Hand-over after the visit to a builder of robot cells that move washed, machined steel parts between gauging and assembly stations.

They want one pneumatic two-finger parallel gripper, size 100, for all their cells: 1,500 a year on a framework order.

**What it must do**
- Open and close each jaw by 10 mm, in 0.07 s, and centre the part.
- Hold parts of up to 3 kg from outside, by friction alone (0.1, as the washed parts carry a film of rust-protection oil), on fingers up to 100 mm long, while the robot lifts at 10 m/s². This applies at 6 bar.
- Open fully on the weakest supply. Their filtered air varies from 4.5 to 6.5 bar.
- Keep gripping if the air fails, with at least 150 N, both fingers counted together, at 100 mm.
- Report two jaw positions through their plain 6.5 mm inductive switches. Fitters must be able to set the switch points with the fingers on and a part held.

**What it must fit**
- A bridge-shaped robot adapter. Its two feet stand either side of a window 58 mm long (along the jaw travel) and 28 mm deep. Four M6 screws at 66 mm along the travel by 38 mm across; two 5 mm dowels on the centre line, 66 mm apart.
- In some cells, a side plate instead: two M6 screws 66 mm apart, with 10 mm centring sleeves.
- G1/8 hose fittings. Some adapters feed air through one foot, by two M5 holes 14 mm apart.
- Their existing fingers: flat feet up to 50 mm wide, two M6 screws 20 mm apart, 10 mm centring sleeves.

**Limits**
- 135 x 55 x 90 mm with the jaws open, without fingers.
- 1.1 kg without fingers.
- Indoors, dry, some dust: IP40.

We are a normal handling-equipment maker: turning, milling, grinding and assembly in house, with suppliers for castings, extrusions, mouldings, sheet metal, springs, heat treatment, coating, seals and standard parts.

# The design

**What the loads ask for**

1. **Grip.** Lifting 3 kg at 10 m/s² takes 3 × (9.8 + 10) = 59 N of friction. At a coefficient of 0.1, both fingers together must press with 594 N, 100 mm from the jaws. The long finger also cocks the jaw in its guide, so the drive must give clearly more.

2. **Air failure.** The grip must survive with both ports vented. A check valve only traps air, which leaks away. A spring needs no supply, so I use a closing spring. The air then has to beat it when opening at 4.5 bar.

**Turning one piston into two centred jaws**

3. **One upright piston and a wedge.** Two pistons lying side by side, one for each jaw, would each need about 335 N from the air (the 463 N of item 8 less the spring's share): 558 mm², or 27 mm diameter. With three walls of 3 mm that is 63 mm, against 55 mm allowed. Placed end to end they fit, but need a synchronising gear. One central piston with a double wedge moves both jaws equally without one.

4. **Wedge at 40° to the piston's axis.** The piston travels 10 / tan 40° = 11.9 mm.
   - At 30° it would travel 17.3 mm. The extra 5.4 mm counts twice, in the wedge's room and in the cylinder: 80.5 + 10.8 = 91 mm, over the 90 mm limit.
   - At 50° the base jaw force drops to about 307 N. Guide friction then takes it below the 297 N needed at each finger.

5. **Hooked wings.** Closing means pulling the jaws inward, so each side of the wedge carries a T-shaped wing in an oblique recess in its jaw. The wing's back pushes out and its shoulders pull in. The wings are 10 mm wide and the body between them 13.5 mm, so the wedge passes the 14 mm neck of the jaw slot at assembly. Worst pull is at 6.5 bar with the jaws nearly open: (827 + 469) / 2 = 648 N along the axis, or about 900 N square to the wing. Over some 35 mm² of shoulder that is 26 MPa, and the wing bends with some 60 MPa at its web. The core of case-hardened 16MnCr5 yields at about 600 MPa, so both hold; wear of the greased faces needs an endurance run.

**Force inside a 50 mm body**

6. **A 42 mm round bore.** It leaves 3.75 mm of side wall in the spring housing. Closing area less the 12 mm rod is 1,272 mm², so 763 N at 6 bar.

7. **Spring below the piston, round the rod guide.** Standing on top of the guide's boss it would add 18.5 mm and make the gripper 99 mm high. The spring is 34 mm across, of 3.8 mm chrome-silicon wire, with a rate of 14.7 N/mm. It gives 294 N shut and 469 N open. Stress when open is 1.185 × 8 × 469 × 30.2 / (π × 3.8³) = 780 MPa, so the wire is shot peened and preset. Each stroke swings it between 490 and 780 MPa; the spring maker must confirm the fatigue life before release.

8. **Resulting grip.** With friction of 0.1 the wedge and guide pass on 0.875 of the piston force: (763 + 294) × 0.875 / 2 = 463 N at each base jaw. With a 100 mm finger I estimate 980 N on the slot's ceiling and 469 N on its lips. Less 35 N of seal drag, and before guide friction, the wedge pulls each jaw with (1,057 - 35) × 0.975 / 2 = 498 N. Guide friction takes 0.1 × (980 + 469) = 145 N. Both fingers together keep about 707 N.

**Sliding steel in a light body**

9. **Aluminium housing, steel jaws.** The housing's outline encloses about 240 cm³. With half cut away, steel would still weigh 0.94 kg, and the jaws alone would take that past the mass limit. I choose 7075-T6, hard anodised, with hardened and ground 16MnCr5 jaws running directly in its T-slot. Play is 0.08 mm before coating and 0.05 mm after.

10. **The rod guides the piston.** It runs over 20.6 mm of housing, on a land each side of its O-ring. The piston is 0.4 mm smaller than its bore and touches it only with its quad ring.

**Meeting the customer's plates, fingers and switches**

11. **Stepped body.** The spring housing is 56 mm long and 25.5 mm high and goes into the adapter's window. The M6 threads lie in the ledges beside it. The same holes take M5 screws from the jaw side. Cross holes serve the side plate.

12. **Proud finger pads.** A flat foot 50 mm wide would rest on the housing if the jaw were flush or sunk. Each pad stands 0.5 mm proud.

13. **Screw-set switch cams.** Each jaw carries a dovetailed cam on an M3 spindle, turned from the jaw's free end by a 1.5 mm key. Fingers don't cover it. A nylon-tipped set screw retains and brakes the spindle. One cam reports shut, the other open, and each can be set over 14 mm. The switch's seat is only 5.4 mm deep and can't hold it. So an aluminium bracket on two M3 screws stands over each seat and clamps the switch with an M3 set screw, turned from the gripper's end to 0.2 N·m at most. The bracket comes off to free the seat's plug.

14. **Air without outside pipes.** Drillings lead from the G1/8 ports to both sides of the piston; pressed 3 mm balls shut their open ends. Two M5 ports in the rear ledge are meant for the adapter foot and are plugged otherwise. There are no cables in the gripper.

**Making 1,500 a year**

- Housings: milled from block, then hard anodised. This volume doesn't carry a die-casting tool, and an extrusion would still need the pocket, bores and steps milled.
- Jaws and wedge: milled soft, case hardened, then ground on the running faces. The wedge's rod is turned.
- Piston and centring sleeves: turned from bar.
- Cams and switch brackets: milled from flat bar, the brackets of aluminium, then anodised. Spindles: threaded rod with turned ends.
- Cover plate: laser cut. Spring: coiled, ends ground.
- Bought: screws, balls, plugs, O-rings, quad ring and check valve.

**Assembly and service**

1. Press in the balls; fit port plugs and rod seal.
2. Fit spindle, set screw and cam to each jaw. Slide the jaws into the slot.
3. Bring the wedge up from the jaw side, its wings entering the jaws.
4. Drop in the spring and lay the sealed piston on it. Hold the jaws shut. The M6 x 30 piston screw has five turns of thread before the spring bears, then draws the piston down 20 mm. At service it releases the spring the same way.
5. Place seals and two sleeves and fit the spring housing. One sleeve is offset by 3 mm, so it seats one way round only.
6. Fit the cover plate and switch-seat plugs, then the switch brackets. Test stroke, force and leakage.

**Check against the brief**

| Target | Verdict |
|---|---|
| 10 mm each jaw, centred | Met: 11.9 mm × tan 40° = 10 mm, and one wedge pulls both jaws alike |
| 0.07 s | To be tested; air in the 2.8 mm drilling averages 38 m/s |
| 594 N for 3 kg | Met by calculation, 707 N with jaws shut, the weakest place; to be tested |
| Opens at 4.5 bar | Met: 623 N against 469 N of spring and about 35 N of drag |
| 150 N without air | Met by calculation, 179 N; to be tested |
| Switches set with part held | Setting met; a bracket at each end holds the switch. Whether the switches clear the adapter's feet must still be checked: from a switch's tip up to the ledge there are only 34 mm for switch and cable |
| Adapter window | Met: 1 mm free at each end, 2.5 mm in depth |
| 50 mm finger feet | Met, 0.5 mm nominal gap |
| Screw, dowel and sleeve patterns; G1/8 and M5 air | Patterns and G1/8 met: M6 at 66 x 38 mm, dowels and cross holes at 66 mm, finger screws at 20 mm. M5 air not met yet: the adapter must carry the O-rings, and its foot ends only 1.3 mm from the rims of the ports. That is too narrow for the groove of even a 1 mm cord, so the buyer must first say where his holes lie and how they seal, and the ports must be changed to suit |
| 135 x 55 x 90 mm | Met: 122 x 50 x 80.5 mm |
| 1.1 kg | Met by estimate, about 943 g, which I also state as the nominal mass; 840 g would be 11% too little |
| IP40 | To be tested; the gap over the jaws is 0.64 mm |

**Weak spots, all but the first and third accepted**

- Without air, 179 N × 0.1 holds only 1.8 kg by friction, with the robot at rest. A 3 kg part needs shaped fingers or a friction coefficient of 0.17. It could fall on someone, so this one can't stay: each gripper comes with a pilot-operated check valve with a hand vent in the box. It goes in the closing line, just ahead of the gripper or of an adapter that feeds it through the foot, with its pilot on the opening line, and keeps the closing air in until the part is set down. How long it holds, and what it adds to the 0.07 s, has to be tested before release.
- The spring works against opening: 159 N is left at each jaw at 6 bar, so gripping in bores is weak.
- The slot has no wipers, and IP40 doesn't keep fine dust out. This stays open: a run in dust must show how the guides wear, and if they wear too fast, the slot's ends need wipers.
- Guide play lets a 100 mm fingertip give way by about 0.15 mm with the jaws open.
- Thin walls: 1.0 mm between cylinder and screw-head notches (about 20 MPa at 6.5 bar, where 7075-T6 yields at some 500), 1.25 mm between jaw slot and the M5 head recesses, 1.5 mm at the ends of the finger pads.

design.py (build123d, millimetres) builds the pieces and their assembly, and ends with product, the parts list, where each made piece names the folder of its shop programs. Its other words: bodies: what moves as one, the first standing still; joins: how the copies of a body hold; joints: a tree, each at 0 in the pose drawn; holds_by: the pair that keeps a setting, or hand, or load; stops: copies that meet at the end of a range; loops: pins that close a linkage; couples: gears, screws, belts and cables; springs: their two ends; order: each copy with the way it comes from, and how far; show: about six seconds of the product at work; along: threaded on before the wire is fixed; yearly: how many are made in a year; spec: the ratings, loads, sizes and flows of such a product; aside: pushed off its place meanwhile; drives: what moves each axis; tools: tool points with their payload. Part 1 of 2:

FILE: design.py
"""Pneumatic two-finger parallel gripper, size 100: T-slot guide, wedge hook, closing spring.

x runs across the body, y along the jaw travel, z along the piston; heights count from the housing's jaw face."""
from math import atan, atan2, cos, degrees, pi, radians, sin, tan
from typing import NamedTuple

from build123d import *


class Bore(NamedTuple):
    """A drilled or reamed hole: diameter, depth of the full diameter, chamfer at the mouth."""
    d: float
    depth: float
    lead: float = 0.3


class Tapped(NamedTuple):
    """A tapped hole: thread, pitch, thread depth, tap drill and its depth, chamfer beyond the thread."""
    d: float
    pitch: float
    depth: float
    core: float
    core_depth: float
    lead: float = 0.2


class Screw(NamedTuple):
    """Thread, length, head diameter, head height, hexagon socket."""
    d: float
    length: float
    head_d: float
    head_h: float
    key: float


def corners(x, y):
    return [(-x, -y), (x, -y), (x, y), (-x, y)]


def pair(u, v):
    return [(-u, v), (u, v)]


# Ratings
STROKE = 10                     # of each jaw
WEDGE_ANGLE = 40                # from the piston's axis
LIFT = round(STROKE / tan(radians(WEDGE_ANGLE)), 3)     # of the piston
BAR, BAR_MOST = 6, 6.5
STROKE_SECONDS = 0.07
FRICTION = 0.1                  # wedge, guides and rod run in PTFE grease
FINGER_L = 100                  # the longest finger allowed
EDGE = 0.4                      # chamfer on outside edges
DRILL_POINT, JIG_DRILL_POINT = 140, 118

# Housing: guide block below, cylinder block above
WIDTH = 50
GUIDE_L, GUIDE_H = 102, 27
NOSE_L, STEP_Z = 100, 24.4      # a small step runs across each end
END_W = 37.4                    # what the corner chamfers leave of each end
FOOT_CHAMFER = 9.5
BLOCK_L, BLOCK_Z = 82, 54.5
SLOT_W, SLOT_Z = 26.5, 20
NECK_W, LIP_Z, LIP_CHAMFER, SLOT_LEAD = 14, 7.5, 0.8, 0.3
RELIEF_Z = 20.6                 # clears the switch cams
POCKET_L, POCKET_Z, POCKET_R = 44.5, 24, 4.5            # room for the wedge
CHAMBER_D, CHAMBER_Z = 38, 29                           # spring chamber
SPRING_SEAT_D, SPRING_SEAT_Z = 35, 26.5
BOSS_D, BOSS_Z = 18, 45                                 # guides the rod over 20 mm, on a land each side of the seal
ROD_BORE = 12                                           # H7
ROD_GLAND_D, ROD_GLAND_W, ROD_GLAND_Z = 15.3, 2.7, 36
JOINT_GLAND_D, JOINT_GLAND_W, FACE_GLAND_DEPTH = 46.2, 2.2, 1.15

# Housing: fixing holes
MOUNT_X, MOUNT_Y = 19, 33                               # base pattern 66 x 38
MOUNT = Tapped(6, 1, 20, 5.1, BLOCK_Z)                  # for M6 from the base or M5 from the jaw side, depth
MOUNT_HEAD = Bore(9, 14, 0)                             # ISO 4762 M5 head
DOWEL = Bore(5, 7, 0.2)                                 # H7, for ISO 8734 dowels, depth
CROSS_Z, CROSS_D = 27, 6.6                              # M6 from the broad side
CROSS_HEAD = Bore(11, 14)                               # ISO 4762 M6 head
CROSS_SEAT = Bore(10, 3)                                # H7, for 10 mm centring sleeves
END_SOCKET_X, END_SOCKET_Z = 18.4, 47.7
END_SOCKET = Bore(7.5, 4, 0.4)                          # ends short of the fixing threads, which stay whole
END_THREAD_X, END_THREAD_Z = 8.2, 47.2
END_THREAD = Tapped(5, 0.8, 8, 4.2, 11)                 # front end only
BRACKET_X, BRACKET_Z = 7, 33                            # for the switch brackets
BRACKET = Tapped(3, 0.5, 6, 2.5, 8, 0.1)
SENSOR_Y, SENSOR_D = 46, 6.6                            # for 6.5 mm inductive switches
SENSOR_NOTCH_W, SENSOR_NOTCH_DEPTH = 8.2, 1
CORNER_Y, CORNER_Z = 45.8, 23.5
CORNER = Tapped(5, 0.8, 6, 4.2, 8.5, 0.3)

# Air ways: port A (rear) opens, port B (front) shuts
AIR_Z, AIR_D, GALLERY_X = 40.5, 2.8, 7
PORT_Y = 23.5
PORT = Tapped(9.728, 0.907, 8, 8.8, 10, 0.3)            # G1/8 to ISO 228
FEED_D = 4                                              # from each port to its galleries
RISER_X, RISER_GLAND_D = 14, 6.6                        # takes port A across the joint
DIRECT = Tapped(5, 0.8, 7, 4.2, BLOCK_Z - AIR_Z)        # M5 ports for hose-free supply
BALL_D, BALL_SUNK = 3, 0.3
BALL_SEAT = Bore(2.95, 2.4, 0.4)                        # a ball pressed down to the step shuts each gallery, depth

# Spring housing
CAP_W, CAP_L, CAP_H = 49.5, 56, 25.5
CYLINDER = Bore(42, 21, 0.5)                            # H7
SEAL_LEAD_ANGLE = 30
INLET_Z, INLET_DEPTH = 19.5, 15                         # from the rear end into the cylinder
PILOT = Bore(14, 2.5, 0.2)                              # H7 centring recess, depth
CAP_SCREW_X, CAP_SCREW_Y = 21, 15.4
CAP_NOTCH_W, CAP_NOTCH_DEPTH, CAP_SCREW_HOLE = 8, 8, 4.5
CAP_THREAD = Tapped(4, 0.7, 9, 3.3, 11.5)
CAP_SOCKET_X, CAP_SOCKET_Z = 19.7, 16.8
CAP_SOCKET = Bore(6.6, 6.5)
SLEEVE_X, SLEEVE_Y = 19, 23
SLEEVE_OFFSET = 3                                       # of the rear sleeve, so that the spring housing seats one way round only
SLEEVE_SEAT, SLEEVE_PILOT = Bore(6, 3), Bore(5.5, 3.5)  # reamed H7, with room for the reamer's lead
SLEEVE_PLAY, SLEEVE_L, SLEEVE_BORE, SLEEVE_CHAMFER = 0.02, 5.5, 4, 0.3

# Jaws; y counts from the piston's axis with the jaws shut
GUIDE_PLAY = 0.08                                       # the hard coat takes up 0.03 of it
JAW_W, JAW_TOE_Z, JAW_ROOT_R = 26, 4, 0.8               # the toe is the lower edge of the jaw's end face
PAD_PROUD = 0.5                                         # of housing and cover plate, so that a finger may be wider than the neck
PAD_END_Y, PAD_ROOT_R = 50, 0.5                         # the finger pad lies between heel and toe
JAW_INNER_Y, JAW_LEAD = 2, 0.8
RAMP_L, RAMP_ANGLE = 2, 5                               # ground where each running face begins, so that no edge scrapes the guide
GREASE_X, GREASE_Y = 10.4, (16, 26, 36)                 # grease pockets in the four running faces
GREASE_R, GREASE_DEPTH = 2, 0.5
HEEL_Y, HEEL_Z = 17, 2.5                                # shuts the gap under the cover plate over the whole stroke
FINGER_Y = (23.5, 43.5)
FINGER_SEAT = Bore(10, 2.5)                             # H7, for 10 mm centring sleeves
FINGER = Tapped(6, 1, 9.5, 5, 11)

# Switch cams: each is the nut of a spindle, which a key turns from the jaw's free end with the fingers on and the work held
DOVETAIL_W, DOVETAIL_Z, DOVETAIL_ANGLE, DOVETAIL_MOUTH = 12, 16, 60, 8.5
DOVETAIL_Y, MOUTH_Y = 30.5, 28.5                        # centres of their round inner ends
KEELWAY_W, KEELWAY_Z, KEELWAY_Y = 6.5, 14.6, 31.5
CAM_TOP_Z, CAM_FOOT_W = 20.2, 11.2
CAM_L, CAM_LEAD, CAM_PLAY = 6, 0.5, 0.1
KEEL_W, KEEL_H = 5.6, 1.2                               # closes the cam's thread from below
SPINDLE_Z, SPINDLE_SUNK = 17.4, 0.5
SPINDLE = Screw(3, 31, 3, 0, 1.5)
SPINDLE_THREAD_L, SPINDLE_SOCKET = 20, 2                # each cam can be set over 14 mm
SPINDLE_PILOT = Bore(1.55, 2.8, 0.1)                    # for the socket's broach
CAM_THREAD = Tapped(SPINDLE.d, 0.5, CAM_L, 2.5, CAM_L, 0.1)
JOURNAL_D, JOURNAL_L, JOURNAL_BORE = 2.5, 9.5, 2.6
BRAKE_Y, BRAKE_D, BRAKE_W = 21.9, 1.7, 1.6              # the cam screw's nylon tip presses in this groove: it keeps the spindle in and brakes it
LOCK = Tapped(3, 0.5, 13.5, 2.5, 14.5)                  # for the cam screw, from the side
SWITCH_MARGIN = 1                                       # the rear switch trips so far before the jaws are open

# Wedge hook; thicknesses count inward from the back of the wing
HOOK_Y, WEDGE_Z = 14, 14.5                              # the wing's back at the tip of the wedge
HOOK_T, HOOK_LIP_T, HOOK_PLAY = 3.5, 3.5, 0.12
RECESS_W, RECESS_NECK_W = 10.5, 5.5
WING_W, WEB_W, WEB_ROOT_R = 10, 4, 0.5
GABLE_W, GABLE_GAP = 13.5, 0.4
WEDGE_L, WEDGE_H = 42, 9
ROD_PLAY, ROD_L, ROD_LEAD = 0.06, 40.5, 1.2             # the hard coat takes up 0.03 of the play
ROD_RELIEF_D, ROD_RELIEF_R = 11.2, 1                    # grinding relief
ROD_THREAD = Tapped(6, 1, 27, 5, 30)                    # the piston screw is five turns in before the spring bears

# Piston and spring
# The rod guides the piston: its tilt, the socket and the sleeves let the rim stray 0.14, in a gap of 0.18 after coating.
PISTON_PLAY, DISC_H, PISTON_LEAD = 0.4, 6.6, 0.4
CROWN_D, CROWN_H = 20, 0.8
ROOF_D, ROOF_T = 37, 2.7                                # over the spring; the opening air runs round it
QUAD_GLAND_D, QUAD_GLAND_W = 37.6, 3.4
STEM_D, CUP_R = 20, 0.5                                 # the spring sits in a cup round the stem
SOCKET_PLAY, SOCKET_DEPTH = 0.03, 6.5                   # on the rod
PISTON_HEAD, PISTON_HOLE = Bore(11, 6.5), 6.6
# The spring gives 295 N shut and 470 N open, at 490 to 780 MPa; open, it is 6 mm from solid, where EN 13906-1 asks 5.8.
SPRING_D, SPRING_WIRE, SPRING_COILS, SPRING_FREE = 34, 3.8, 5.25, 65.5  # ends closed and ground

# Cover plate
PLATE_W, PLATE_L, PLATE_T, PLATE_R, PLATE_GAP = 29, 32, 2, 3, 0.3
PLATE_SCREW_X, PLATE_HOLE = 10.5, 2.9                                   # between the jaws' inner ends, where the lips carry nothing
PLATE_THREAD = Tapped(2.5, 0.45, LIP_Z - PLATE_T, 2.05, LIP_Z - PLATE_T, 0.1)

# Switch brackets: each clamps a switch upright over its seat
BRACKET_W, BRACKET_L, BRACKET_H = 24, 14, 10            # clear of the seat plug below and the sealing balls above
BRACKET_HEAD, BRACKET_HOLE = Bore(6, 7), 3.4            # ISO 4762 M3 head
BRACKET_BORE_Y = SENSOR_Y - BLOCK_L / 2
SWITCH_THREAD = Tapped(3, 0.5, BRACKET_L - BRACKET_BORE_Y, 2.5, BRACKET_L - BRACKET_BORE_Y)     # opens into the switch's bore
SWITCH_SCREW_SUNK = 0.6                                 # as delivered, clear of the switch's bore

# Bought parts
CAP_SCREW = Screw(4, 25, 7, 4, 3)                       # ISO 4762
PISTON_SCREW = Screw(6, 30, 10, 6, 5)                   # ISO 4762, class 12.9, threadlocked
PLATE_SCREW = Screw(2.5, 6, 5.6, 1.55, 1.5)             # ISO 10642
LOCK_SCREW = Screw(3, 8, 3, 0, 1.5)                     # set screw with nylon tip; the length includes the tip
TIP_D, TIP_OUT, TIP_IN = 1.5, 0.75, 0.8
PLUG_RIM_D, PLUG_RIM_H = 7.8, 0.5                       # cap plug that shuts each switch seat until a switch is fitted
PLUG_D, PLUG_L, PLUG_WALL = 6.9, 4, 0.8                 # soft, and squeezed by its seat
PORT_PLUG = Screw(5, 5, 5, 0, 2.5)                      # ISO 4026, with thread sealant
BRACKET_SCREW = Screw(3, 12, 5.5, 3, 2.5)               # ISO 4762
SWITCH_SCREW = Screw(3, 5, 3, 0, 1.5)                   # ISO 4026, clamps the switch
ROD_RING, JOINT_RING, RISER_RING = (11.5, 2), (43, 1.5), (3, 1.5)       # bore and cord
QUAD_BORE, QUAD_CORD = 36.17, 2.62                      # AS568-127

# Sizes that follow from those above
CORNER_ANGLE = degrees(atan2(WIDTH - END_W, GUIDE_L - BLOCK_L))
CORNER_X = WIDTH / 2 - (CORNER_Y - BLOCK_L / 2) * tan(radians(CORNER_ANGLE))
JAW_END_Y = GUIDE_L / 2
JAW_FACE_Z = -PAD_PROUD
HEEL_STEP, TOE_STEP = HEEL_Z - JAW_FACE_Z, JAW_TOE_Z - JAW_FACE_Z
JAW_NECK_W = NECK_W - GUIDE_PLAY
JAW_SHOULDER = LIP_Z + GUIDE_PLAY / 2 - JAW_FACE_Z
JAW_H = SLOT_Z - GUIDE_PLAY / 2 - JAW_FACE_Z
DOVETAIL_FLOOR = DOVETAIL_Z - JAW_FACE_Z
CAM_H = CAM_TOP_Z - DOVETAIL_Z - CAM_PLAY
CAM_SHUT_Y = JAW_END_Y - CAM_L / 2                      # front cam, as delivered: reports the jaws shut; drawn in, it reports a grip
CAM_OPEN_Y = SENSOR_Y - STROKE + SWITCH_MARGIN - CAM_L / 2      # rear cam: reports them open
CAM_AXIS_Z, JAW_AXIS_Z = SPINDLE_Z - DOVETAIL_Z - CAM_PLAY, SPINDLE_Z - JAW_FACE_Z
SPINDLE_TIP_Y = JAW_END_Y - SPINDLE_SUNK - SPINDLE.length
ROD_D = ROD_BORE - ROD_PLAY
ROD_SOCKET = Bore(ROD_D + SOCKET_PLAY, SOCKET_DEPTH)
PISTON_D = CYLINDER.d - PISTON_PLAY
PISTON_Z = WEDGE_Z + WEDGE_H + ROD_L - ROD_SOCKET.depth
PISTON_H = BLOCK_Z + CYLINDER.depth - PISTON_Z
DISC_Z = BLOCK_Z + LIFT - PISTON_Z
ROOF_Z = PISTON_H - CROWN_H
CUP_Z = ROOF_Z - ROOF_T
QUAD_Z = DISC_Z + DISC_H / 2
SPRING_TOP_Z = PISTON_Z + CUP_Z
SPRING_FITTED = SPRING_TOP_Z - SPRING_SEAT_Z
SPRING_RATE = 81500 * SPRING_WIRE ** 4 / (8 * (SPRING_D - SPRING_WIRE) ** 3 * SPRING_COILS)
SHUT_AREA, OPEN_AREA = pi / 4 * (CYLINDER.d ** 2 - ROD_BORE ** 2), pi / 4 * CYLINDER.d ** 2
WEDGE_GAIN = 1 / tan(radians(WEDGE_ANGLE) + atan(FRICTION)) - FRICTION
# At the base jaw. Long fingers cock the jaws, and the seals drag: both fingers together grip with 870 N at 35 mm
# and 707 N at 100 mm from the finger face, and by the spring alone with 220 N and 179 N.
JAW_FORCE = (SHUT_AREA * BAR / 10 + SPRING_RATE * (SPRING_FREE - SPRING_FITTED)) * WEDGE_GAIN / 2
OPEN_FORCE = (OPEN_AREA * BAR / 10 - SPRING_RATE * (SPRING_FREE - SPRING_FITTED + LIFT)) * WEDGE_GAIN / 2

MOUNTS = corners(MOUNT_X, MOUNT_Y)
DOWELS = [(0, -MOUNT_Y), (0, MOUNT_Y)]
DIRECT_PORTS = pair(GALLERY_X, MOUNT_Y)
CAP_SCREWS = corners(CAP_SCREW_X, CAP_SCREW_Y)
SLEEVES = [(SLEEVE_X, -SLEEVE_Y), (SLEEVE_OFFSET - SLEEVE_X, SLEEVE_Y)]
PLATE_SCREWS = pair(PLATE_SCREW_X, 0)
GREASE_POCKETS = [point for y in GREASE_Y for point in pair(GREASE_X, y)]
RISER = (RISER_X, PORT_Y)
# Galleries by end and side, with their depth: three reach the spring chamber, the fourth meets the feed of port A
GALLERY_THROUGH = BLOCK_L / 2 - CHAMBER_D / 2 + AIR_D
GALLERIES = {(-1, -GALLERY_X): GALLERY_THROUGH, (-1, GALLERY_X): GALLERY_THROUGH,
             (1, -GALLERY_X): GALLERY_THROUGH, (1, GALLERY_X): BLOCK_L / 2 - PORT_Y}
FEEDS = {-PORT_Y: WIDTH / 2 + GALLERY_X, PORT_Y: WIDTH / 2 - GALLERY_X}
CORNER_HOLES = [((sx * CORNER_X, sy * CORNER_Y, CORNER_Z), (sx * cos(radians(CORNER_ANGLE)), sy * sin(radians(CORNER_ANGLE)), 0))
                for sx, sy in corners(1, 1)]

ON_FLOOR = (Align.CENTER, Align.CENTER, Align.MIN)
HANGING = (Align.CENTER, Align.CENTER, Align.MAX)
UP, DOWN, RIGHT, LEFT = (0, 0, 1), (0, 0, -1), (1, 0, 0), (-1, 0, 0)


class Drilling(BasePartObject):
    """A stepped hole into each location: steps are (diameter, depth), with a chamfered mouth and the drill's point or a flat floor."""

    def __init__(self, *steps, lead=0.0, pointed=True, lead_angle=45, point=DRILL_POINT):
        r, top = steps[0][0] / 2, lead / tan(radians(lead_angle))
        outline = [(0, 0), (r + lead, 0)] if lead else [(0, 0)]
        for d, depth in steps:
            outline += [(d / 2, -top), (d / 2, -depth)]
            top = depth
        outline.append((0, -top - pointed * steps[-1][0] / 2 / tan(radians(point / 2))))
        section = Face(Wire.make_polygon([(r, 0, z) for r, z in outline]))
        super().__init__(Solid.revolve(section, 360, Axis.Z), mode=Mode.SUBTRACT)


def bore(hole, pointed=False):
    Drilling((hole.d, hole.depth), lead=hole.lead, pointed=pointed)


def tapped(hole, pointed=True):
    steps = [(hole.d, hole.depth)] + [(hole.core, hole.core_depth)] * (hole.core_depth > hole.depth)
    Drilling(*steps, lead=hole.lead, pointed=pointed)


def sleeve_seat():
    Drilling((SLEEVE_SEAT.d, SLEEVE_SEAT.depth), (SLEEVE_PILOT.d, SLEEVE_PILOT.depth), lead=SLEEVE_SEAT.lead, pointed=False)


def on_face(outward, points):
    """Locations at points of a face, their z along its outward direction."""
    return Locations(*[Plane(origin=p, z_dir=outward).location for p in points])


def at_height(z, outward, points):
    return on_face(outward, [(x, y, z) for x, y in points])


def on_end(y, points):
    return on_face((0, 1 if y > 0 else -1, 0), [(x, y, z) for x, z in points])


def clipped(w, l, across, along):
    """The corners of a w x l rectangle, each cut off by across x along."""
    x, y = w / 2, l / 2
    return [(-x + across, -y), (x - across, -y), (x, -y + along), (x, y - along),
            (x - across, y), (-x + across, y), (-x, y - along), (-x, -y + along)]


def mirrored(half):
    """A symmetric outline from its right half."""
    return half + [(-u, v) for u, v in reversed(half)]


def hook_plane(z):
    """Square to the slope of the rear wing, on its back at the wedge's tip: local y points inward, local z up the slope."""
    return Plane(origin=(0, HOOK_Y, z), x_dir=LEFT, z_dir=(0, sin(radians(WEDGE_ANGLE)), cos(radians(WEDGE_ANGLE))))


def hook_y(inward, above):
    """Where a face that lies inward of the wing's back crosses the level above the wedge's tip."""
    return HOOK_Y + above * tan(radians(WEDGE_ANGLE)) - inward / cos(radians(WEDGE_ANGLE))


def slot_outline(mouth_z):
    """The T-slot from the end, (x, z)."""
    return mirrored([(NECK_W / 2, mouth_z), (NECK_W / 2, LIP_Z - LIP_CHAMFER), (NECK_W / 2 + LIP_CHAMFER, LIP_Z), (SLOT_W / 2, LIP_Z),
                     (SLOT_W / 2, SLOT_Z), (NECK_W / 2, SLOT_Z), (NECK_W / 2, RELIEF_Z)])


def make_housing():
    """Guide and cylinder block in one; origin in the middle of the jaw face."""
    with BuildPart() as housing:
        # guide block with corner chamfers, stepped ends and long chamfers beside the jaw face
        with BuildSketch():
            Polygon(*clipped(WIDTH, GUIDE_L, (WIDTH - END_W) / 2, (GUIDE_L - BLOCK_L) / 2), align=None)
        extrude(amount=GUIDE_H)
        with BuildSketch(Plane.YZ):
            Polygon(*mirrored([(GUIDE_L / 2, 0), (GUIDE_L / 2, STEP_Z - EDGE), (GUIDE_L / 2 - EDGE, STEP_Z), (NOSE_L / 2, STEP_Z),
                               (NOSE_L / 2, GUIDE_H - EDGE), (NOSE_L / 2 - EDGE, GUIDE_H)]), align=None)
        extrude(amount=WIDTH, both=True, mode=Mode.INTERSECT)
        with BuildSketch(Plane.XZ):
            Polygon(*mirrored([(WIDTH / 2 - FOOT_CHAMFER, 0), (WIDTH / 2, FOOT_CHAMFER), (WIDTH / 2, GUIDE_H)]), align=None)
        extrude(amount=GUIDE_L, both=True, mode=Mode.INTERSECT)
        # cylinder block
        with BuildSketch(Plane.XY.offset(GUIDE_H)):
            Polygon(*clipped(WIDTH, BLOCK_L, EDGE, EDGE), align=None)
        extrude(amount=BLOCK_Z - GUIDE_H)
        chamfer(housing.edges().group_by(Axis.Z)[-1], EDGE)
        # T-slot, wedge pocket and the recess for the cover plate
        with BuildSketch(Plane.XZ):
            Polygon(*slot_outline(0), align=None)
        extrude(amount=GUIDE_L, both=True, mode=Mode.SUBTRACT)
        mouths = housing.edges().filter_by(lambda e: abs(e.center().Y) > NOSE_L / 2 and abs(e.center().X) < SLOT_W / 2 + EDGE)
        chamfer(mouths.filter_by_position(Axis.Z, EDGE, RELIEF_Z + EDGE), SLOT_LEAD)
        with BuildSketch(Plane.XY.offset(SLOT_Z)):
            RectangleRounded(NECK_W, POCKET_L, POCKET_R)
        extrude(amount=POCKET_Z - SLOT_Z, mode=Mode.SUBTRACT)
        with BuildSketch():
            RectangleRounded(PLATE_W + 2 * PLATE_GAP, PLATE_L + 2 * PLATE_GAP, PLATE_R + PLATE_GAP)
        extrude(amount=PLATE_T, mode=Mode.SUBTRACT)
        with at_height(PLATE_T, DOWN, PLATE_SCREWS):
            tapped(PLATE_THREAD, pointed=False)
        # spring chamber round the rod's boss, rod bore with its gland, gland of the joint
        with BuildSketch(Plane.XZ):
            Polygon((0, POCKET_Z), (ROD_BORE / 2 + EDGE, POCKET_Z), (ROD_BORE / 2, POCKET_Z + EDGE), (ROD_BORE / 2, BOSS_Z),
                    (BOSS_D / 2, BOSS_Z), (BOSS_D / 2, SPRING_SEAT_Z), (SPRING_SEAT_D / 2, SPRING_SEAT_Z), (SPRING_SEAT_D / 2, CHAMBER_Z),
                    (CHAMBER_D / 2, CHAMBER_Z), (CHAMBER_D / 2, BLOCK_Z - EDGE), (CHAMBER_D / 2 + EDGE, BLOCK_Z), (0, BLOCK_Z), align=None)
            with Locations((0, ROD_GLAND_Z)):
                Rectangle(ROD_GLAND_D / 2, ROD_GLAND_W, align=(Align.MIN, Align.CENTER))
            with Locations((JOINT_GLAND_D / 2, BLOCK_Z)):
                Rectangle(JOINT_GLAND_W, FACE_GLAND_DEPTH, align=Align.MAX)
        revolve(axis=Axis.Z, mode=Mode.SUBTRACT)
        # holes in the top face
        with at_height(BLOCK_Z, UP, MOUNTS):
            tapped(MOUNT)
        with at_height(0, DOWN, MOUNTS):
            bore(MOUNT_HEAD)
        with at_height(BLOCK_Z, UP, DOWELS):
            bore(DOWEL, pointed=True)
        with at_height(BLOCK_Z, UP, CAP_SCREWS):
            tapped(CAP_THREAD)
        with at_height(BLOCK_Z, UP, SLEEVES):
            sleeve_seat()
        with at_height(BLOCK_Z, UP, DIRECT_PORTS):
            tapped(DIRECT)
        with at_height(BLOCK_Z, UP, [RISER]):
            Drilling((RISER_GLAND_D, FACE_GLAND_DEPTH), (AIR_D, BLOCK_Z - AIR_Z))
        # each end: switch seat, sockets, bracket threads
        for end in (-1, 1):
            with BuildSketch(Plane.XY.offset(GUIDE_H)):
                SlotCenterPoint((0, end * GUIDE_L / 2), (0, end * SENSOR_Y), SENSOR_NOTCH_W)
            extrude(amount=-SENSOR_NOTCH_DEPTH, mode=Mode.SUBTRACT)
            with at_height(GUIDE_H, UP, [(0, end * SENSOR_Y)]):
                Drilling((SENSOR_D, GUIDE_H - SLOT_Z), pointed=False)
            with on_end(end * BLOCK_L / 2, pair(END_SOCKET_X, END_SOCKET_Z)):
                bore(END_SOCKET)
            with on_end(end * BLOCK_L / 2, pair(BRACKET_X, BRACKET_Z)):
                tapped(BRACKET)
        with on_end(-BLOCK_L / 2, pair(END_THREAD_X, END_THREAD_Z)):
            tapped(END_THREAD)
        for point, outward in CORNER_HOLES:
            with on_face(outward, [point]):
                tapped(CORNER)
        # air ports, feeds and galleries
        for y, depth in FEEDS.items():
            with on_face(RIGHT, [(WIDTH / 2, y, AIR_Z)]):
                tapped(PORT, pointed=False)
                Drilling((FEED_D, depth))
        for (end, x), depth in GALLERIES.items():
            with on_end(end * BLOCK_L / 2, [(x, AIR_Z)]):
                Drilling((BALL_SEAT.d, BALL_SEAT.depth), (AIR_D, depth), lead=BALL_SEAT.lead)
        # cross holes
        with on_face(RIGHT, [(WIDTH / 2, y, CROSS_Z) for _, y in DOWELS]):
            Drilling((CROSS_HEAD.d, CROSS_HEAD.depth), (CROSS_D, WIDTH), lead=CROSS_HEAD.lead)
        with on_face(LEFT, [(-WIDTH / 2, y, CROSS_Z) for _, y in DOWELS]):
            bore(CROSS_SEAT)
    return housing.part


def make_spring_housing():
    """The cylinder in which the piston runs; origin in the middle of the joint face."""
    with BuildPart() as cap:
        with BuildSketch():
            Polygon(*clipped(CAP_W, CAP_L, EDGE, EDGE), align=None)
        extrude(amount=CAP_H)
        levels = cap.edges().group_by(Axis.Z)
        chamfer(levels[0] + levels[-1], EDGE)
        with at_height(0, DOWN, [(0, 0)]):
            Drilling((CYLINDER.d, CYLINDER.depth), lead=CYLINDER.lead, pointed=False, lead_angle=SEAL_LEAD_ANGLE)
        with at_height(CAP_H, UP, [(0, 0)]):
            bore(PILOT)
        # notches for the screw heads, open to the sides
        with BuildSketch(Plane.XY.offset(CAP_H)):
            for x, y in CAP_SCREWS:
                SlotCenterPoint((x * WIDTH / 2 / CAP_SCREW_X, y), (x, y), CAP_NOTCH_W)
        extrude(amount=-CAP_NOTCH_DEPTH, mode=Mode.SUBTRACT)
        with at_height(0, DOWN, CAP_SCREWS):
            Drilling((CAP_SCREW_HOLE, CAP_H))
        with at_height(0, DOWN, SLEEVES):
            sleeve_seat()
        for end in (-1, 1):
            with on_end(end * CAP_L / 2, pair(CAP_SOCKET_X, CAP_SOCKET_Z)):
                bore(CAP_SOCKET, pointed=True)
        # the opening air rises from the joint and enters under the ceiling
        with at_height(0, DOWN, [RISER]):
            Drilling((AIR_D, INLET_Z))
        with on_end(CAP_L / 2, [(RISER_X, INLET_Z)]):
            Drilling((BALL_SEAT.d, BALL_SEAT.depth), (AIR_D, INLET_DEPTH), lead=BALL_SEAT.lead)
    return cap.part


def jaw_plan(width):
    """The outline of the jaw's wings or neck, with the lead-in at the inner end."""
    return mirrored([(width / 2 - JAW_LEAD, JAW_INNER_Y), (width / 2, JAW_INNER_Y + JAW_LEAD), (width / 2, JAW_END_Y)])


def ramp_plane(y, z, side):
    """The ramp of a running face at height z that begins at y; side is 1 for the top and -1 for the shoulders."""
    return Plane(origin=(0, y + RAMP_L, z), x_dir=RIGHT, z_dir=(0, -sin(radians(RAMP_ANGLE)), side * cos(radians(RAMP_ANGLE))))


TOP_INNER_Y = hook_y(HOOK_T + HOOK_LIP_T, JAW_FACE_Z + JAW_H - WEDGE_Z)
TOP_RAMP, SHOULDER_RAMP = ramp_plane(TOP_INNER_Y, JAW_H, 1), ramp_plane(JAW_INNER_Y, JAW_SHOULDER, -1)
TRACK_X = JAW_NECK_W / 2 + JAW_ROOT_R


def make_jaw():
    """Base jaw of T-section; origin where the piston's axis meets the plane of the finger face."""
    with BuildPart() as jaw:
        with BuildSketch(Plane.XY.offset(JAW_SHOULDER)):
            Polygon(*jaw_plan(JAW_W), align=None)
        extrude(amount=JAW_H - JAW_SHOULDER)
        with BuildSketch(Plane.XZ):
            with Locations((0, (JAW_SHOULDER + JAW_H) / 2)):
                Polygon(*clipped(JAW_W, JAW_H - JAW_SHOULDER, EDGE, EDGE), align=None)
        extrude(amount=-JAW_END_Y, mode=Mode.INTERSECT)
        with BuildSketch():
            Polygon(*jaw_plan(JAW_NECK_W), align=None)
        extrude(amount=JAW_SHOULDER)
        roots = jaw.edges().filter_by(Axis.Y).filter_by_position(Axis.Z, JAW_SHOULDER / 2 + EDGE, JAW_SHOULDER + EDGE)
        fillet(roots.filter_by_position(Axis.X, -NECK_W / 2, NECK_W / 2), JAW_ROOT_R)
        # steps at heel and toe, which leave the finger pad
        with BuildSketch(Plane.YZ):
            for corner, side in (((HEEL_Y, HEEL_STEP), Align.MAX), ((PAD_END_Y, TOE_STEP), Align.MIN)):
                with Locations(corner):
                    RectangleRounded(JAW_END_Y, JAW_H, PAD_ROOT_R, align=(side, Align.MAX))
        extrude(amount=JAW_W, both=True, mode=Mode.SUBTRACT)
        # slanted end with the T-recess for the wedge's wing; its corners are as sharp as the T-slot cutter's
        with BuildSketch(hook_plane(WEDGE_Z - JAW_FACE_Z)):
            Polygon(*mirrored([(RECESS_W / 2, 0), (RECESS_W / 2, HOOK_T), (RECESS_NECK_W / 2, HOOK_T), (RECESS_NECK_W / 2, HOOK_T + HOOK_LIP_T),
                               (JAW_W, HOOK_T + HOOK_LIP_T), (JAW_W, JAW_W)]), align=None)
        extrude(amount=JAW_W, both=True, mode=Mode.SUBTRACT)
        # ramps and grease pockets of the running faces
        for ramp in (TOP_RAMP, SHOULDER_RAMP):
            with BuildSketch(ramp):
                with Locations(*pair(TRACK_X + JAW_W / 2, 0)):
                    Rectangle(JAW_W, 4 * RAMP_L)
                if ramp is TOP_RAMP:
                    Rectangle(JAW_W, 4 * RAMP_L)
            extrude(amount=RAMP_L, mode=Mode.SUBTRACT)
        for z in (JAW_H + GREASE_R - GREASE_DEPTH, JAW_SHOULDER - GREASE_R + GREASE_DEPTH):
            with at_height(z, UP, GREASE_POCKETS):
                Sphere(GREASE_R, mode=Mode.SUBTRACT)
        # dovetail for the switch cam, round at its inner end, with its mouth and the way for the cam's keel
        rise = (DOVETAIL_W - DOVETAIL_MOUTH) / 2 * tan(radians(DOVETAIL_ANGLE))
        flank = [(DOVETAIL_W / 2, DOVETAIL_FLOOR), (DOVETAIL_MOUTH / 2, DOVETAIL_FLOOR + rise)]
        with BuildSketch(Plane.XZ.offset(-DOVETAIL_Y)):
            Polygon(*mirrored(flank), align=None)
        extrude(amount=DOVETAIL_Y - JAW_END_Y, mode=Mode.SUBTRACT)
        with BuildSketch(Plane.XZ.offset(-DOVETAIL_Y)):
            Polygon((0, DOVETAIL_FLOOR), *flank, (0, DOVETAIL_FLOOR + rise), align=None)
        revolve(axis=Axis((0, DOVETAIL_Y, 0), DOWN), revolution_arc=180, mode=Mode.SUBTRACT)
        for width, y, floor in ((DOVETAIL_MOUTH, MOUTH_Y, DOVETAIL_Z), (KEELWAY_W, KEELWAY_Y, KEELWAY_Z)):
            with BuildSketch(Plane.XY.offset(floor - JAW_FACE_Z)):
                SlotCenterPoint((0, JAW_END_Y), (0, y), width)
            extrude(amount=SLOT_Z - floor, mode=Mode.SUBTRACT)
        # bearing of the cam's spindle, and the thread of the cam screw across it
        with on_end(MOUTH_Y, [(0, JAW_AXIS_Z)]):
            Drilling((JOURNAL_BORE, MOUTH_Y - SPINDLE_TIP_Y), point=JIG_DRILL_POINT)
        with on_face(RIGHT, [(JAW_W / 2, BRAKE_Y, JAW_AXIS_Z)]):
            tapped(LOCK)
        # finger threads with sleeve seats
        with at_height(0, DOWN, [(0, y) for y in FINGER_Y]):
            Drilling((FINGER_SEAT.d, FINGER_SEAT.depth), (FINGER.d, FINGER.depth), (FINGER.core, FINGER.core_depth), lead=FINGER_SEAT.lead, pointed=False)
    return jaw.part


def cam_half_width(z):
    return DOVETAIL_W / 2 - CAM_PLAY - (z + CAM_PLAY) / tan(radians(DOVETAIL_ANGLE))


def cam_plan():
    """The cam from above; either end may lead."""
    return clipped(CAM_FOOT_W, CAM_L, CAM_LEAD, CAM_LEAD)


def make_switch_cam():
    """Dovetail slide, tapped for its spindle; origin in the middle of the plane of its feet."""
    with BuildPart() as cam:
        with BuildSketch():
            Polygon(*cam_plan(), align=None)
        extrude(amount=CAM_H)
        with BuildSketch(Plane.XZ):
            Polygon(*mirrored([(cam_half_width(0), 0), (cam_half_width(CAM_H), CAM_H)]), align=None)
        extrude(amount=CAM_L, both=True, mode=Mode.INTERSECT)
        Box(KEEL_W, CAM_L, KEEL_H, align=HANGING)
        with on_end(-CAM_L / 2, [(0, CAM_AXIS_Z)]):
            tapped(CAM_THREAD, pointed=False)
    return cam.part


def make_cam_spindle():
    """Threaded spindle with a grooved journal and a hexagon socket; origin at the journal's end."""
    r, journal, lead = SPINDLE.d / 2, JOURNAL_D / 2, SPINDLE.d / 10
    with BuildPart() as spindle:
        with BuildSketch(Plane.XZ):
            Polygon((0, 0), (journal - lead, 0), (journal, lead), (journal, JOURNAL_L), (r, JOURNAL_L),
                    (r, SPINDLE.length - lead), (r - lead, SPINDLE.length), (0, SPINDLE.length), align=None)
            with Locations((BRAKE_D / 2, BRAKE_Y - SPINDLE_TIP_Y)):
                Rectangle(r, BRAKE_W, align=(Align.MIN, Align.CENTER), mode=Mode.SUBTRACT)
        revolve(axis=Axis.Z)
        with at_height(SPINDLE.length, UP, [(0, 0)]):
            bore(SPINDLE_PILOT, pointed=True)
        with BuildSketch(Plane.XY.offset(SPINDLE.length)):
            RegularPolygon(SPINDLE.key / 2, 6, major_radius=False)
        extrude(amount=-SPINDLE_SOCKET, mode=Mode.SUBTRACT)
    return spindle.part


def wedge_outline(inward):
    """The wedge from the side, (y, z), out to a slope that lies inward of the wings' backs."""
    top = hook_y(inward, WEDGE_H)
    trim = max(top - WEDGE_L / 2, 0) / tan(radians(WEDGE_ANGLE))
    return mirrored([(hook_y(inward, 0), 0)] + ([(WEDGE_L / 2, WEDGE_H - trim), (WEDGE_L / 2, WEDGE_H)] if trim else [(top, WEDGE_H)]))


WING_BACK, WING_SHOULDER, GABLE_FACE = HOOK_PLAY / 2, HOOK_T - HOOK_PLAY / 2, HOOK_T + HOOK_LIP_T + GABLE_GAP


def make_wedge():
    """Wedge hook with its rod; origin in the middle of the tip."""
    flare = ROD_RELIEF_D / 2 + ROD_RELIEF_R
    with BuildPart() as wedge:
        # wings and the gable between them
        with BuildSketch(Plane.YZ):
            Polygon(*wedge_outline(WING_BACK), align=None)
        extrude(amount=WING_W / 2, both=True)
        with BuildSketch(Plane.YZ):
            Polygon(*wedge_outline(GABLE_FACE), align=None)
        extrude(amount=GABLE_W / 2, both=True)
        # grooves for the jaws' lips, which leave a web under each wing
        with BuildSketch(hook_plane(0)):
            with Locations(*pair((WEB_W + GABLE_W) / 2, (WING_SHOULDER + GABLE_FACE) / 2)):
                RectangleRounded(GABLE_W, GABLE_FACE - WING_SHOULDER, WEB_ROOT_R)
        grooves = extrude(amount=WEDGE_L / 2, both=True, mode=Mode.SUBTRACT)
        mirror(grooves, about=Plane.XZ, mode=Mode.SUBTRACT)
        # rod with a round grinding relief at its root and a lead-in for the seals
        with BuildSketch(Plane.XZ):
            with Locations((0, WEDGE_H)):
                Polygon((0, 0), (flare, 0), (flare, ROD_RELIEF_R), (ROD_D / 2, ROD_RELIEF_R), (ROD_D / 2, ROD_L - ROD_LEAD),
                        (ROD_D / 2 - ROD_LEAD * tan(radians(SEAL_LEAD_ANGLE)), ROD_L), (0, ROD_L), align=None)
            with Locations((flare, WEDGE_H + ROD_RELIEF_R)):
                Circle(ROD_RELIEF_R, mode=Mode.SUBTRACT)
        revolve(axis=Axis.Z)
        with at_height(WEDGE_H + ROD_L, UP, [(0, 0)]):
            tapped(ROD_THREAD)
    return wedge.part


def make_piston():
    """Cupped disc with a crown that lands on the ceiling and a stem that takes the rod; origin at the stem's end."""
    r, top = PISTON_D / 2, DISC_Z + DISC_H
    with BuildPart() as piston:
        with BuildSketch(Plane.XZ) as section:
            Polygon((0, 0), (STEM_D / 2 - EDGE, 0), (STEM_D / 2, EDGE), (STEM_D / 2, CUP_Z), (SPRING_SEAT_D / 2, CUP_Z),
                    (SPRING_SEAT_D / 2, DISC_Z + EDGE), (SPRING_SEAT_D / 2 + EDGE, DISC_Z),
                    (r - PISTON_LEAD, DISC_Z), (r, DISC_Z + PISTON_LEAD), (r, top - PISTON_LEAD), (r - PISTON_LEAD, top),
                    (ROOF_D / 2, top), (ROOF_D / 2, ROOF_Z - EDGE), (ROOF_D / 2 - EDGE, ROOF_Z), (CROWN_D / 2, ROOF_Z),
                    (CROWN_D / 2, PISTON_H - EDGE), (CROWN_D / 2 - EDGE, PISTON_H), (0, PISTON_H), align=None)
            fillet(section.vertices().filter_by(lambda v: abs(v.Y - CUP_Z) < EDGE), CUP_R)
            # glands for the quad ring and for the O-ring on the rod's end
            with Locations((QUAD_GLAND_D / 2, QUAD_Z)):
                Rectangle(r, QUAD_GLAND_W, align=(Align.MIN, Align.CENTER), mode=Mode.SUBTRACT)
            with Locations((0, ROD_SOCKET.depth / 2)):
                Rectangle(ROD_GLAND_D / 2, ROD_GLAND_W, align=(Align.MIN, Align.CENTER), mode=Mode.SUBTRACT)
        revolve(axis=Axis.Z)
        with at_height(0, DOWN, [(0, 0)]):
            bore(ROD_SOCKET)
        with at_height(PISTON_H, UP, [(0, 0)]):
            Drilling((PISTON_HEAD.d, PISTON_HEAD.depth), (PISTON_HOLE, PISTON_H), lead=PISTON_HEAD.lead)
    return piston.part


def make_spring():
    with BuildPart() as spring:
        with BuildSketch():
            Circle(SPRING_D / 2)
            Circle(SPRING_D / 2 - SPRING_WIRE, mode=Mode.SUBTRACT)
        extrude(amount=SPRING_FITTED)
    return spring.part


def make_centring_sleeve():
    with BuildPart() as sleeve:
        Cylinder((SLEEVE_SEAT.d - SLEEVE_PLAY) / 2, SLEEVE_L, align=ON_FLOOR)
        chamfer(sleeve.edges().filter_by(GeomType.CIRCLE), SLEEVE_CHAMFER)
        Hole(SLEEVE_BORE / 2)
    return sleeve.part


def make_cover_plate():
    """Shuts the slot over the wedge; origin on its outer face."""
    with BuildPart() as plate:
        with BuildSketch():
            RectangleRounded(PLATE_W, PLATE_L, PLATE_R)
        extrude(amount=PLATE_T)
        with at_height(0, DOWN, PLATE_SCREWS):
            bore(Bore(PLATE_HOLE, PLATE_T, (PLATE_SCREW.head_d - PLATE_HOLE) / 2))
    return plate.part


def make_switch_bracket():
    """Clamps a switch over its seat; origin in the middle of the face that lies on the cylinder block, y outward."""
    with BuildPart() as bracket:
        Box(BRACKET_W, BRACKET_L, BRACKET_H, align=(Align.CENTER, Align.MIN, Align.CENTER))
        chamfer(bracket.edges(), EDGE)
        with at_height(BRACKET_H / 2, UP, [(0, BRACKET_BORE_Y)]):
            bore(Bore(SENSOR_D, BRACKET_H), pointed=True)
        with on_end(BRACKET_L, pair(BRACKET_X, 0)):
            Drilling((BRACKET_HEAD.d, BRACKET_HEAD.depth), (BRACKET_HOLE, BRACKET_L), lead=BRACKET_HEAD.lead)
        with on_end(BRACKET_L, [(0, 0)]):
            tapped(SWITCH_THREAD, pointed=False)
    return bracket.part


def make_socket_screw(size, countersunk=False):
    """Cap, countersunk or grub screw, its shank down z."""
    top = 0 if countersunk else size.head_h
    with BuildPart() as screw:
        Cylinder(size.d / 2, size.length, align=HANGING)
        chamfer(screw.edges().sort_by(Axis.Z)[0], size.d / 10)
        if countersunk:
            Cone(size.d / 2, size.head_d / 2, size.head_h, align=HANGING)
        elif size.head_h:
            Cylinder(size.head_d / 2, size.head_h, align=ON_FLOOR)
            chamfer(screw.edges().sort_by(Axis.Z)[-1], size.d / 10)
        with BuildSketch(Plane.XY.offset(top)):
            RegularPolygon(size.key / 2, 6, major_radius=False)
        extrude(amount=-0.7 * size.key, mode=Mode.SUBTRACT)
    return screw.part


def make_cam_screw():
    """The steel body of the set screw; origin at the end of its nylon tip, the socket up z."""
    with BuildPart() as screw:
        with Locations((0, 0, TIP_OUT)):
            Cylinder(LOCK_SCREW.d / 2, LOCK_SCREW.length - TIP_OUT, align=ON_FLOOR)
            chamfer(screw.edges().filter_by(GeomType.CIRCLE), LOCK_SCREW.d / 10)
            Cylinder(TIP_D / 2, TIP_IN, align=ON_FLOOR, mode=Mode.SUBTRACT)
        with BuildSketch(Plane.XY.offset(LOCK_SCREW.length)):
            RegularPolygon(LOCK_SCREW.key / 2, 6, major_radius=False)
        extrude(amount=-1.2 * LOCK_SCREW.key, mode=Mode.SUBTRACT)
    return screw.part


def make_cam_screw_tip():
    with BuildPart() as tip:
        Cylinder(TIP_D / 2, TIP_OUT + TIP_IN, align=ON_FLOOR)
        chamfer(tip.edges().sort_by(Axis.Z)[0], TIP_D / 12)
    return tip.part


def make_seat_plug():
    """Hollow cap plug for the switch seat; origin under its rim."""
    with BuildPart() as plug:
        Cylinder(PLUG_D / 2, PLUG_L, align=HANGING)
        chamfer(plug.edges().sort_by(Axis.Z)[0], EDGE)
        Cylinder(PLUG_RIM_D / 2, PLUG_RIM_H, align=ON_FLOOR)
        with at_height(PLUG_RIM_H, UP, [(0, 0)]):
            bore(Bore(PLUG_D - 2 * PLUG_WALL, PLUG_RIM_H + PLUG_L - PLUG_WALL))
    return plug.part


def make_ball():
    with BuildPart() as ball:
        Sphere(BALL_D / 2)
    return ball.part


def make_o_ring(inside, cord):
    with BuildPart() as ring:
        Torus((inside + cord) / 2, cord / 2)
    return ring.part


def make_quad_ring():
    """Four-lobed ring, stretched onto the piston."""
    lobe = QUAD_CORD / 5
    with BuildPart() as ring:
        with BuildSketch(Plane.XZ):
            with Locations(((CYLINDER.d + QUAD_GLAND_D) / 4, 0)):
                Rectangle(QUAD_CORD - lobe, QUAD_CORD - lobe)
                with GridLocations(QUAD_CORD - 2 * lobe, QUAD_CORD - 2 * lobe, 2, 2):
                    Circle(lobe)
        revolve(axis=Axis.Z)
    return ring.part

if __name__ == "__main__":
    jaw, cam, sleeve, ball = make_jaw(), make_switch_cam(), make_centring_sleeve(), make_ball()
    cap_screw, plate_screw = make_socket_screw(CAP_SCREW), make_socket_screw(PLATE_SCREW, countersunk=True)
    port_plug, seat_plug, rod_ring = make_socket_screw(PORT_PLUG), make_seat_plug(), make_o_ring(*ROD_RING)
    spindle, cam_screw, cam_screw_tip = make_cam_spindle(), make_cam_screw(), make_cam_screw_tip()
    bracket, bracket_screw, switch_screw = make_switch_bracket(), make_socket_screw(BRACKET_SCREW), make_socket_screw(SWITCH_SCREW)
    sides = [Location((0, 0, 0), (0, 0, 180)), Location()]      # front, rear
    brake = Location((BRAKE_D / 2, BRAKE_Y, SPINDLE_Z), (0, 90, 0))
    cam_z, gland_z, ball_in = DOVETAIL_Z + CAM_PLAY, BLOCK_Z - FACE_GLAND_DEPTH / 2, BALL_SUNK + BALL_D / 2
    assembly = Compound(children=[
        Location() * make_housing(),  # Housing-1
        Location((0, 0, BLOCK_Z)) * make_spring_housing(),  # Spring housing-1
        *[side * Location((0, 0, JAW_FACE_Z)) * jaw for side in sides],  # Jaw
        Location((0, -CAM_SHUT_Y, cam_z), (0, 0, 180)) * cam,  # Switch cam-1
        Location((0, CAM_OPEN_Y, cam_z)) * cam,  # Switch cam-2
        *[side * Location((0, SPINDLE_TIP_Y, SPINDLE_Z), (-90, 0, 0)) * spindle for side in sides],  # Cam spindle
        *[side * brake * cam_screw for side in sides],  # Cam screw
        *[side * brake * cam_screw_tip for side in sides],  # Cam screw tip
        Location((0, 0, WEDGE_Z)) * make_wedge(),  # Wedge hook-1
        Location((0, 0, PISTON_Z)) * make_piston(),  # Piston-1
        Location((0, 0, PISTON_Z + PISTON_H - PISTON_HEAD.depth)) * make_socket_screw(PISTON_SCREW),  # Piston screw-1
        Location((0, 0, PISTON_Z + QUAD_Z)) * make_quad_ring(),  # Piston seal-1
        Location((0, 0, ROD_GLAND_Z)) * rod_ring,  # Rod seal-1
        Location((0, 0, PISTON_Z + ROD_SOCKET.depth / 2)) * rod_ring,  # Rod seal-2
        Location((0, 0, SPRING_SEAT_Z)) * make_spring(),  # Spring-1
        Location((0, 0, gland_z)) * make_o_ring(*JOINT_RING),  # Joint seal-1
        Location((*RISER, gland_z)) * make_o_ring(*RISER_RING),  # Riser seal-1
        *[Location((x, y, BLOCK_Z - SLEEVE_SEAT.depth)) * sleeve for x, y in SLEEVES],  # Centring sleeve
        *[Location((x, y, BLOCK_Z + CAP_H - CAP_NOTCH_DEPTH)) * cap_screw for x, y in CAP_SCREWS],  # Housing screw
        Location() * make_cover_plate(),  # Cover plate-1
        *[Location((x, y, 0), (180, 0, 0)) * plate_screw for x, y in PLATE_SCREWS],  # Plate screw
        *[Location((x, end * (BLOCK_L / 2 - ball_in), AIR_Z)) * ball for end, x in GALLERIES],  # Sealing ball
        Location((RISER_X, CAP_L / 2 - ball_in, BLOCK_Z + INLET_Z)) * ball,  # Sealing ball-5
        *[Location((x, y, BLOCK_Z)) * port_plug for x, y in DIRECT_PORTS],  # Port plug
        *[Location((0, end * SENSOR_Y, GUIDE_H - SENSOR_NOTCH_DEPTH)) * seat_plug for end in (-1, 1)],  # Seat plug
        *[side * Location((0, BLOCK_L / 2, BRACKET_Z)) * bracket for side in sides],  # Switch bracket
        *[side * Location((x, BLOCK_L / 2 + BRACKET_L - BRACKET_HEAD.depth, BRACKET_Z), (-90, 0, 0)) * bracket_screw for side in sides for x in (-BRACKET_X, BRACKET_X)],  # Bracket screw
        *[side * Location((0, BLOCK_L / 2 + BRACKET_L - SWITCH_SCREW_SUNK, BRACKET_Z), (-90, 0, 0)) * switch_screw for side in sides],  # Switch screw
    ]).move(Location((0, 0, PAD_PROUD)))


def copies(name, count):
    return [f"{name}-{k}" for k in range(1, count + 1)]


def standing(x, y, z):
    """A point of the gripper as it stands on its finger pads."""
    return [x, y, z + PAD_PROUD]


def thread_name(size):
    return f"M{size.d:g}x{size.length:g}"


ANODISED = "#b3aa93 anodised aluminium"
CAM_SCREW = f"set screw with nylon tip M{LOCK_SCREW.d} x {LOCK_SCREW.length}, socket {LOCK_SCREW.key}"
JAW_BODIES = {"jaw": ("Jaw", "Cam screw", "Cam screw tip"), "spindle": ("Cam spindle",), "cam": ("Switch cam",)}
JAW_SET = sum(JAW_BODIES.values(), ())
CAMS = [("front", 1, -1, CAM_SHUT_Y), ("rear", 2, 1, CAM_OPEN_Y)]       # jaw, copy, side, setting as delivered
CAM_RANGE = SPINDLE_THREAD_L - CAM_L
CAM_TURN = 360 / CAM_THREAD.pitch       # degrees of the spindle for each mm
GRIP_Y = sum(FINGER_Y) / 2
SLOPE = (sin(radians(WEDGE_ANGLE)), cos(radians(WEDGE_ANGLE)))
HOOK_AT = (hook_y(HOOK_T / 2, WEDGE_H / 3), WEDGE_Z + WEDGE_H / 3)

# Supply: filtered air at 4.5 to 6.5 bar from an outside 5/2 valve. Port A feeds the room above the piston and opens the jaws,
# port B feeds the spring chamber and shuts them; with both vented the spring grips. The gripper has no electric part:
# inductive switches (24 V, three wires) are the customer's, and the brackets clamp them.
# A pilot-operated check valve with a hand vent, for the line to port B, comes in the box.
product = {
    "name": "Pneumatic parallel gripper, size 100, with closing spring",
    "yearly": 1500,
    "pieces": {
        "Housing": {"folder": "housing", "material": "aluminium 7075-T6", "finish": ANODISED},
        "Spring housing": {"folder": "spring_housing", "material": "aluminium 7075-T6", "finish": ANODISED},
        "Jaw": {"folder": "jaw", "material": "case-hardening steel 16MnCr5", "finish": "blackened steel"},
        "Switch cam": {"folder": "switch_cam", "material": "free-cutting steel 11SMnPb30", "finish": "blackened steel",
                       "threads": [{"male": False, "d": CAM_THREAD.d, "pitch": CAM_THREAD.pitch,
                                    "from": [0, -CAM_L / 2, CAM_AXIS_Z], "to": [0, CAM_L / 2, CAM_AXIS_Z]}]},
        "Cam spindle": {"folder": "cam_spindle", "material": "steel C45", "finish": "blackened steel",
                        "threads": [{"male": True, "d": SPINDLE.d, "pitch": CAM_THREAD.pitch,
                                     "from": [0, 0, SPINDLE.length], "to": [0, 0, SPINDLE.length - SPINDLE_THREAD_L]}]},
        "Wedge hook": {"folder": "wedge_hook", "material": "case-hardening steel 16MnCr5", "finish": "steel"},
        "Piston": {"folder": "piston", "material": "aluminium 7075-T6", "finish": "aluminium"},
        "Spring": {"folder": "spring", "material": "spring steel", "finish": "blackened steel"},        # chrome-silicon wire, shot peened and preset
        "Centring sleeve": {"folder": "centring_sleeve", "material": "bearing steel 100Cr6", "finish": "steel"},
        "Cover plate": {"folder": "cover_plate", "material": "stainless steel 304", "finish": "stainless steel"},
        "Switch bracket": {"folder": "switch_bracket", "material": "aluminium 7075-T6", "finish": ANODISED},
        "Housing screw": {"bought": f"ISO4762 {thread_name(CAP_SCREW)}", "finish": "blackened steel"},
        "Bracket screw": {"bought": f"ISO4762 {thread_name(BRACKET_SCREW)}", "finish": "blackened steel"},
        "Switch screw": {"bought": f"ISO4026 {thread_name(SWITCH_SCREW)}"},
        "Cam screw": {"bought": CAM_SCREW, "material": "steel, 45H", "finish": "blackened steel", "grams": 0.28,
                      "threads": [{"male": True, "d": LOCK.d, "pitch": LOCK.pitch, "from": [0, 0, TIP_OUT], "to": [0, 0, LOCK_SCREW.length]}]},
        "Cam screw tip": {"bought": CAM_SCREW, "material": "pa66", "finish": "white nylon", "grams": 0.003},
        "Seat plug": {"bought": f"cap plug for a {SENSOR_D} mm hole, TPE", "material": "TPE", "finish": "black plastic", "grams": 0.09},
        # these three go in with liquid threadlocker, which also seals the plugs; only the thread is listed
        "Piston screw": {"bought": f"ISO4762 {thread_name(PISTON_SCREW)}", "finish": "blackened steel"},
        "Plate screw": {"bought": f"ISO10642 {thread_name(PLATE_SCREW)}"},
        "Port plug": {"bought": f"ISO4026 {thread_name(PORT_PLUG)}"},
        "Sealing ball": {"bought": f"BALL {BALL_D}", "finish": "chrome"},
        "Piston seal": {"bought": f"quad ring seal {QUAD_BORE} x {QUAD_CORD}, NBR 70", "material": "rubber NBR", "finish": "black rubber", "grams": 0.9},
        "Rod seal": {"bought": "ORING {}x{}".format(*ROD_RING), "material": "rubber NBR"},
        "Joint seal": {"bought": "ORING {}x{}".format(*JOINT_RING), "material": "rubber NBR"},
        "Riser seal": {"bought": "ORING {}x{}".format(*RISER_RING), "material": "rubber NBR"},
    },
    "bodies": {
        "frame": ["Housing-1", "Spring housing-1"],
        "piston": ["Piston-1", "Wedge hook-1", "Piston screw-1", "Piston seal-1", "Rod seal-2"],
        **{f"{end} {body}": [f"{name}-{k}" for name in names] for k, end in enumerate(("front", "rear"), 1) for body, names in JAW_BODIES.items()},
    },
    "joins": [*[[ball, "Housing-1", "press"] for ball in copies("Sealing ball", 4)], ["Sealing ball-5", "Spring housing-1", "press"],
              *[[plug, "Housing-1", "press"] for plug in copies("Seat plug", 2)]],
    "joints": [
        {"name": "piston", "type": "slide", "on": "frame", "moves": "piston", "at": standing(0, 0, ROD_GLAND_Z), "axis": DOWN, "range": [0, LIFT]},
        {"name": "front jaw", "type": "slide", "on": "frame", "moves": "front jaw", "at": standing(0, -GRIP_Y, WEDGE_Z), "axis": [0, -1, 0], "range": [0, STROKE]},
        {"name": "rear jaw", "type": "slide", "on": "frame", "moves": "rear jaw", "at": standing(0, GRIP_Y, WEDGE_Z), "axis": [0, 1, 0], "range": [0, STROKE]},
        # the switch points, set with a 1.5 mm hexagon key
        *[joint for name, k, end, y in CAMS for joint in (
            {"name": f"{name} spindle", "type": "hinge", "on": f"{name} jaw", "moves": f"{name} spindle", "at": standing(0, end * BRAKE_Y, SPINDLE_Z), "axis": [0, end, 0],
             "range": [(y - CAM_SHUT_Y) * CAM_TURN, (y - CAM_SHUT_Y + CAM_RANGE) * CAM_TURN], "holds_by": [f"Cam screw tip-{k}", f"Cam spindle-{k}"]},
            {"name": f"{name} cam", "type": "slide", "on": f"{name} jaw", "moves": f"{name} cam", "at": standing(0, end * y, SPINDLE_Z), "axis": [0, end, 0],
             "range": [CAM_SHUT_Y - CAM_RANGE - y, CAM_SHUT_Y - y]})],
    ],
    "couples": [{"follows": f"{name} cam", "drive": f"{name} spindle", "ratio": -1 / CAM_TURN, "between": [f"Switch cam-{k}", f"Cam spindle-{k}"]}
                for name, k, _, _ in CAMS],
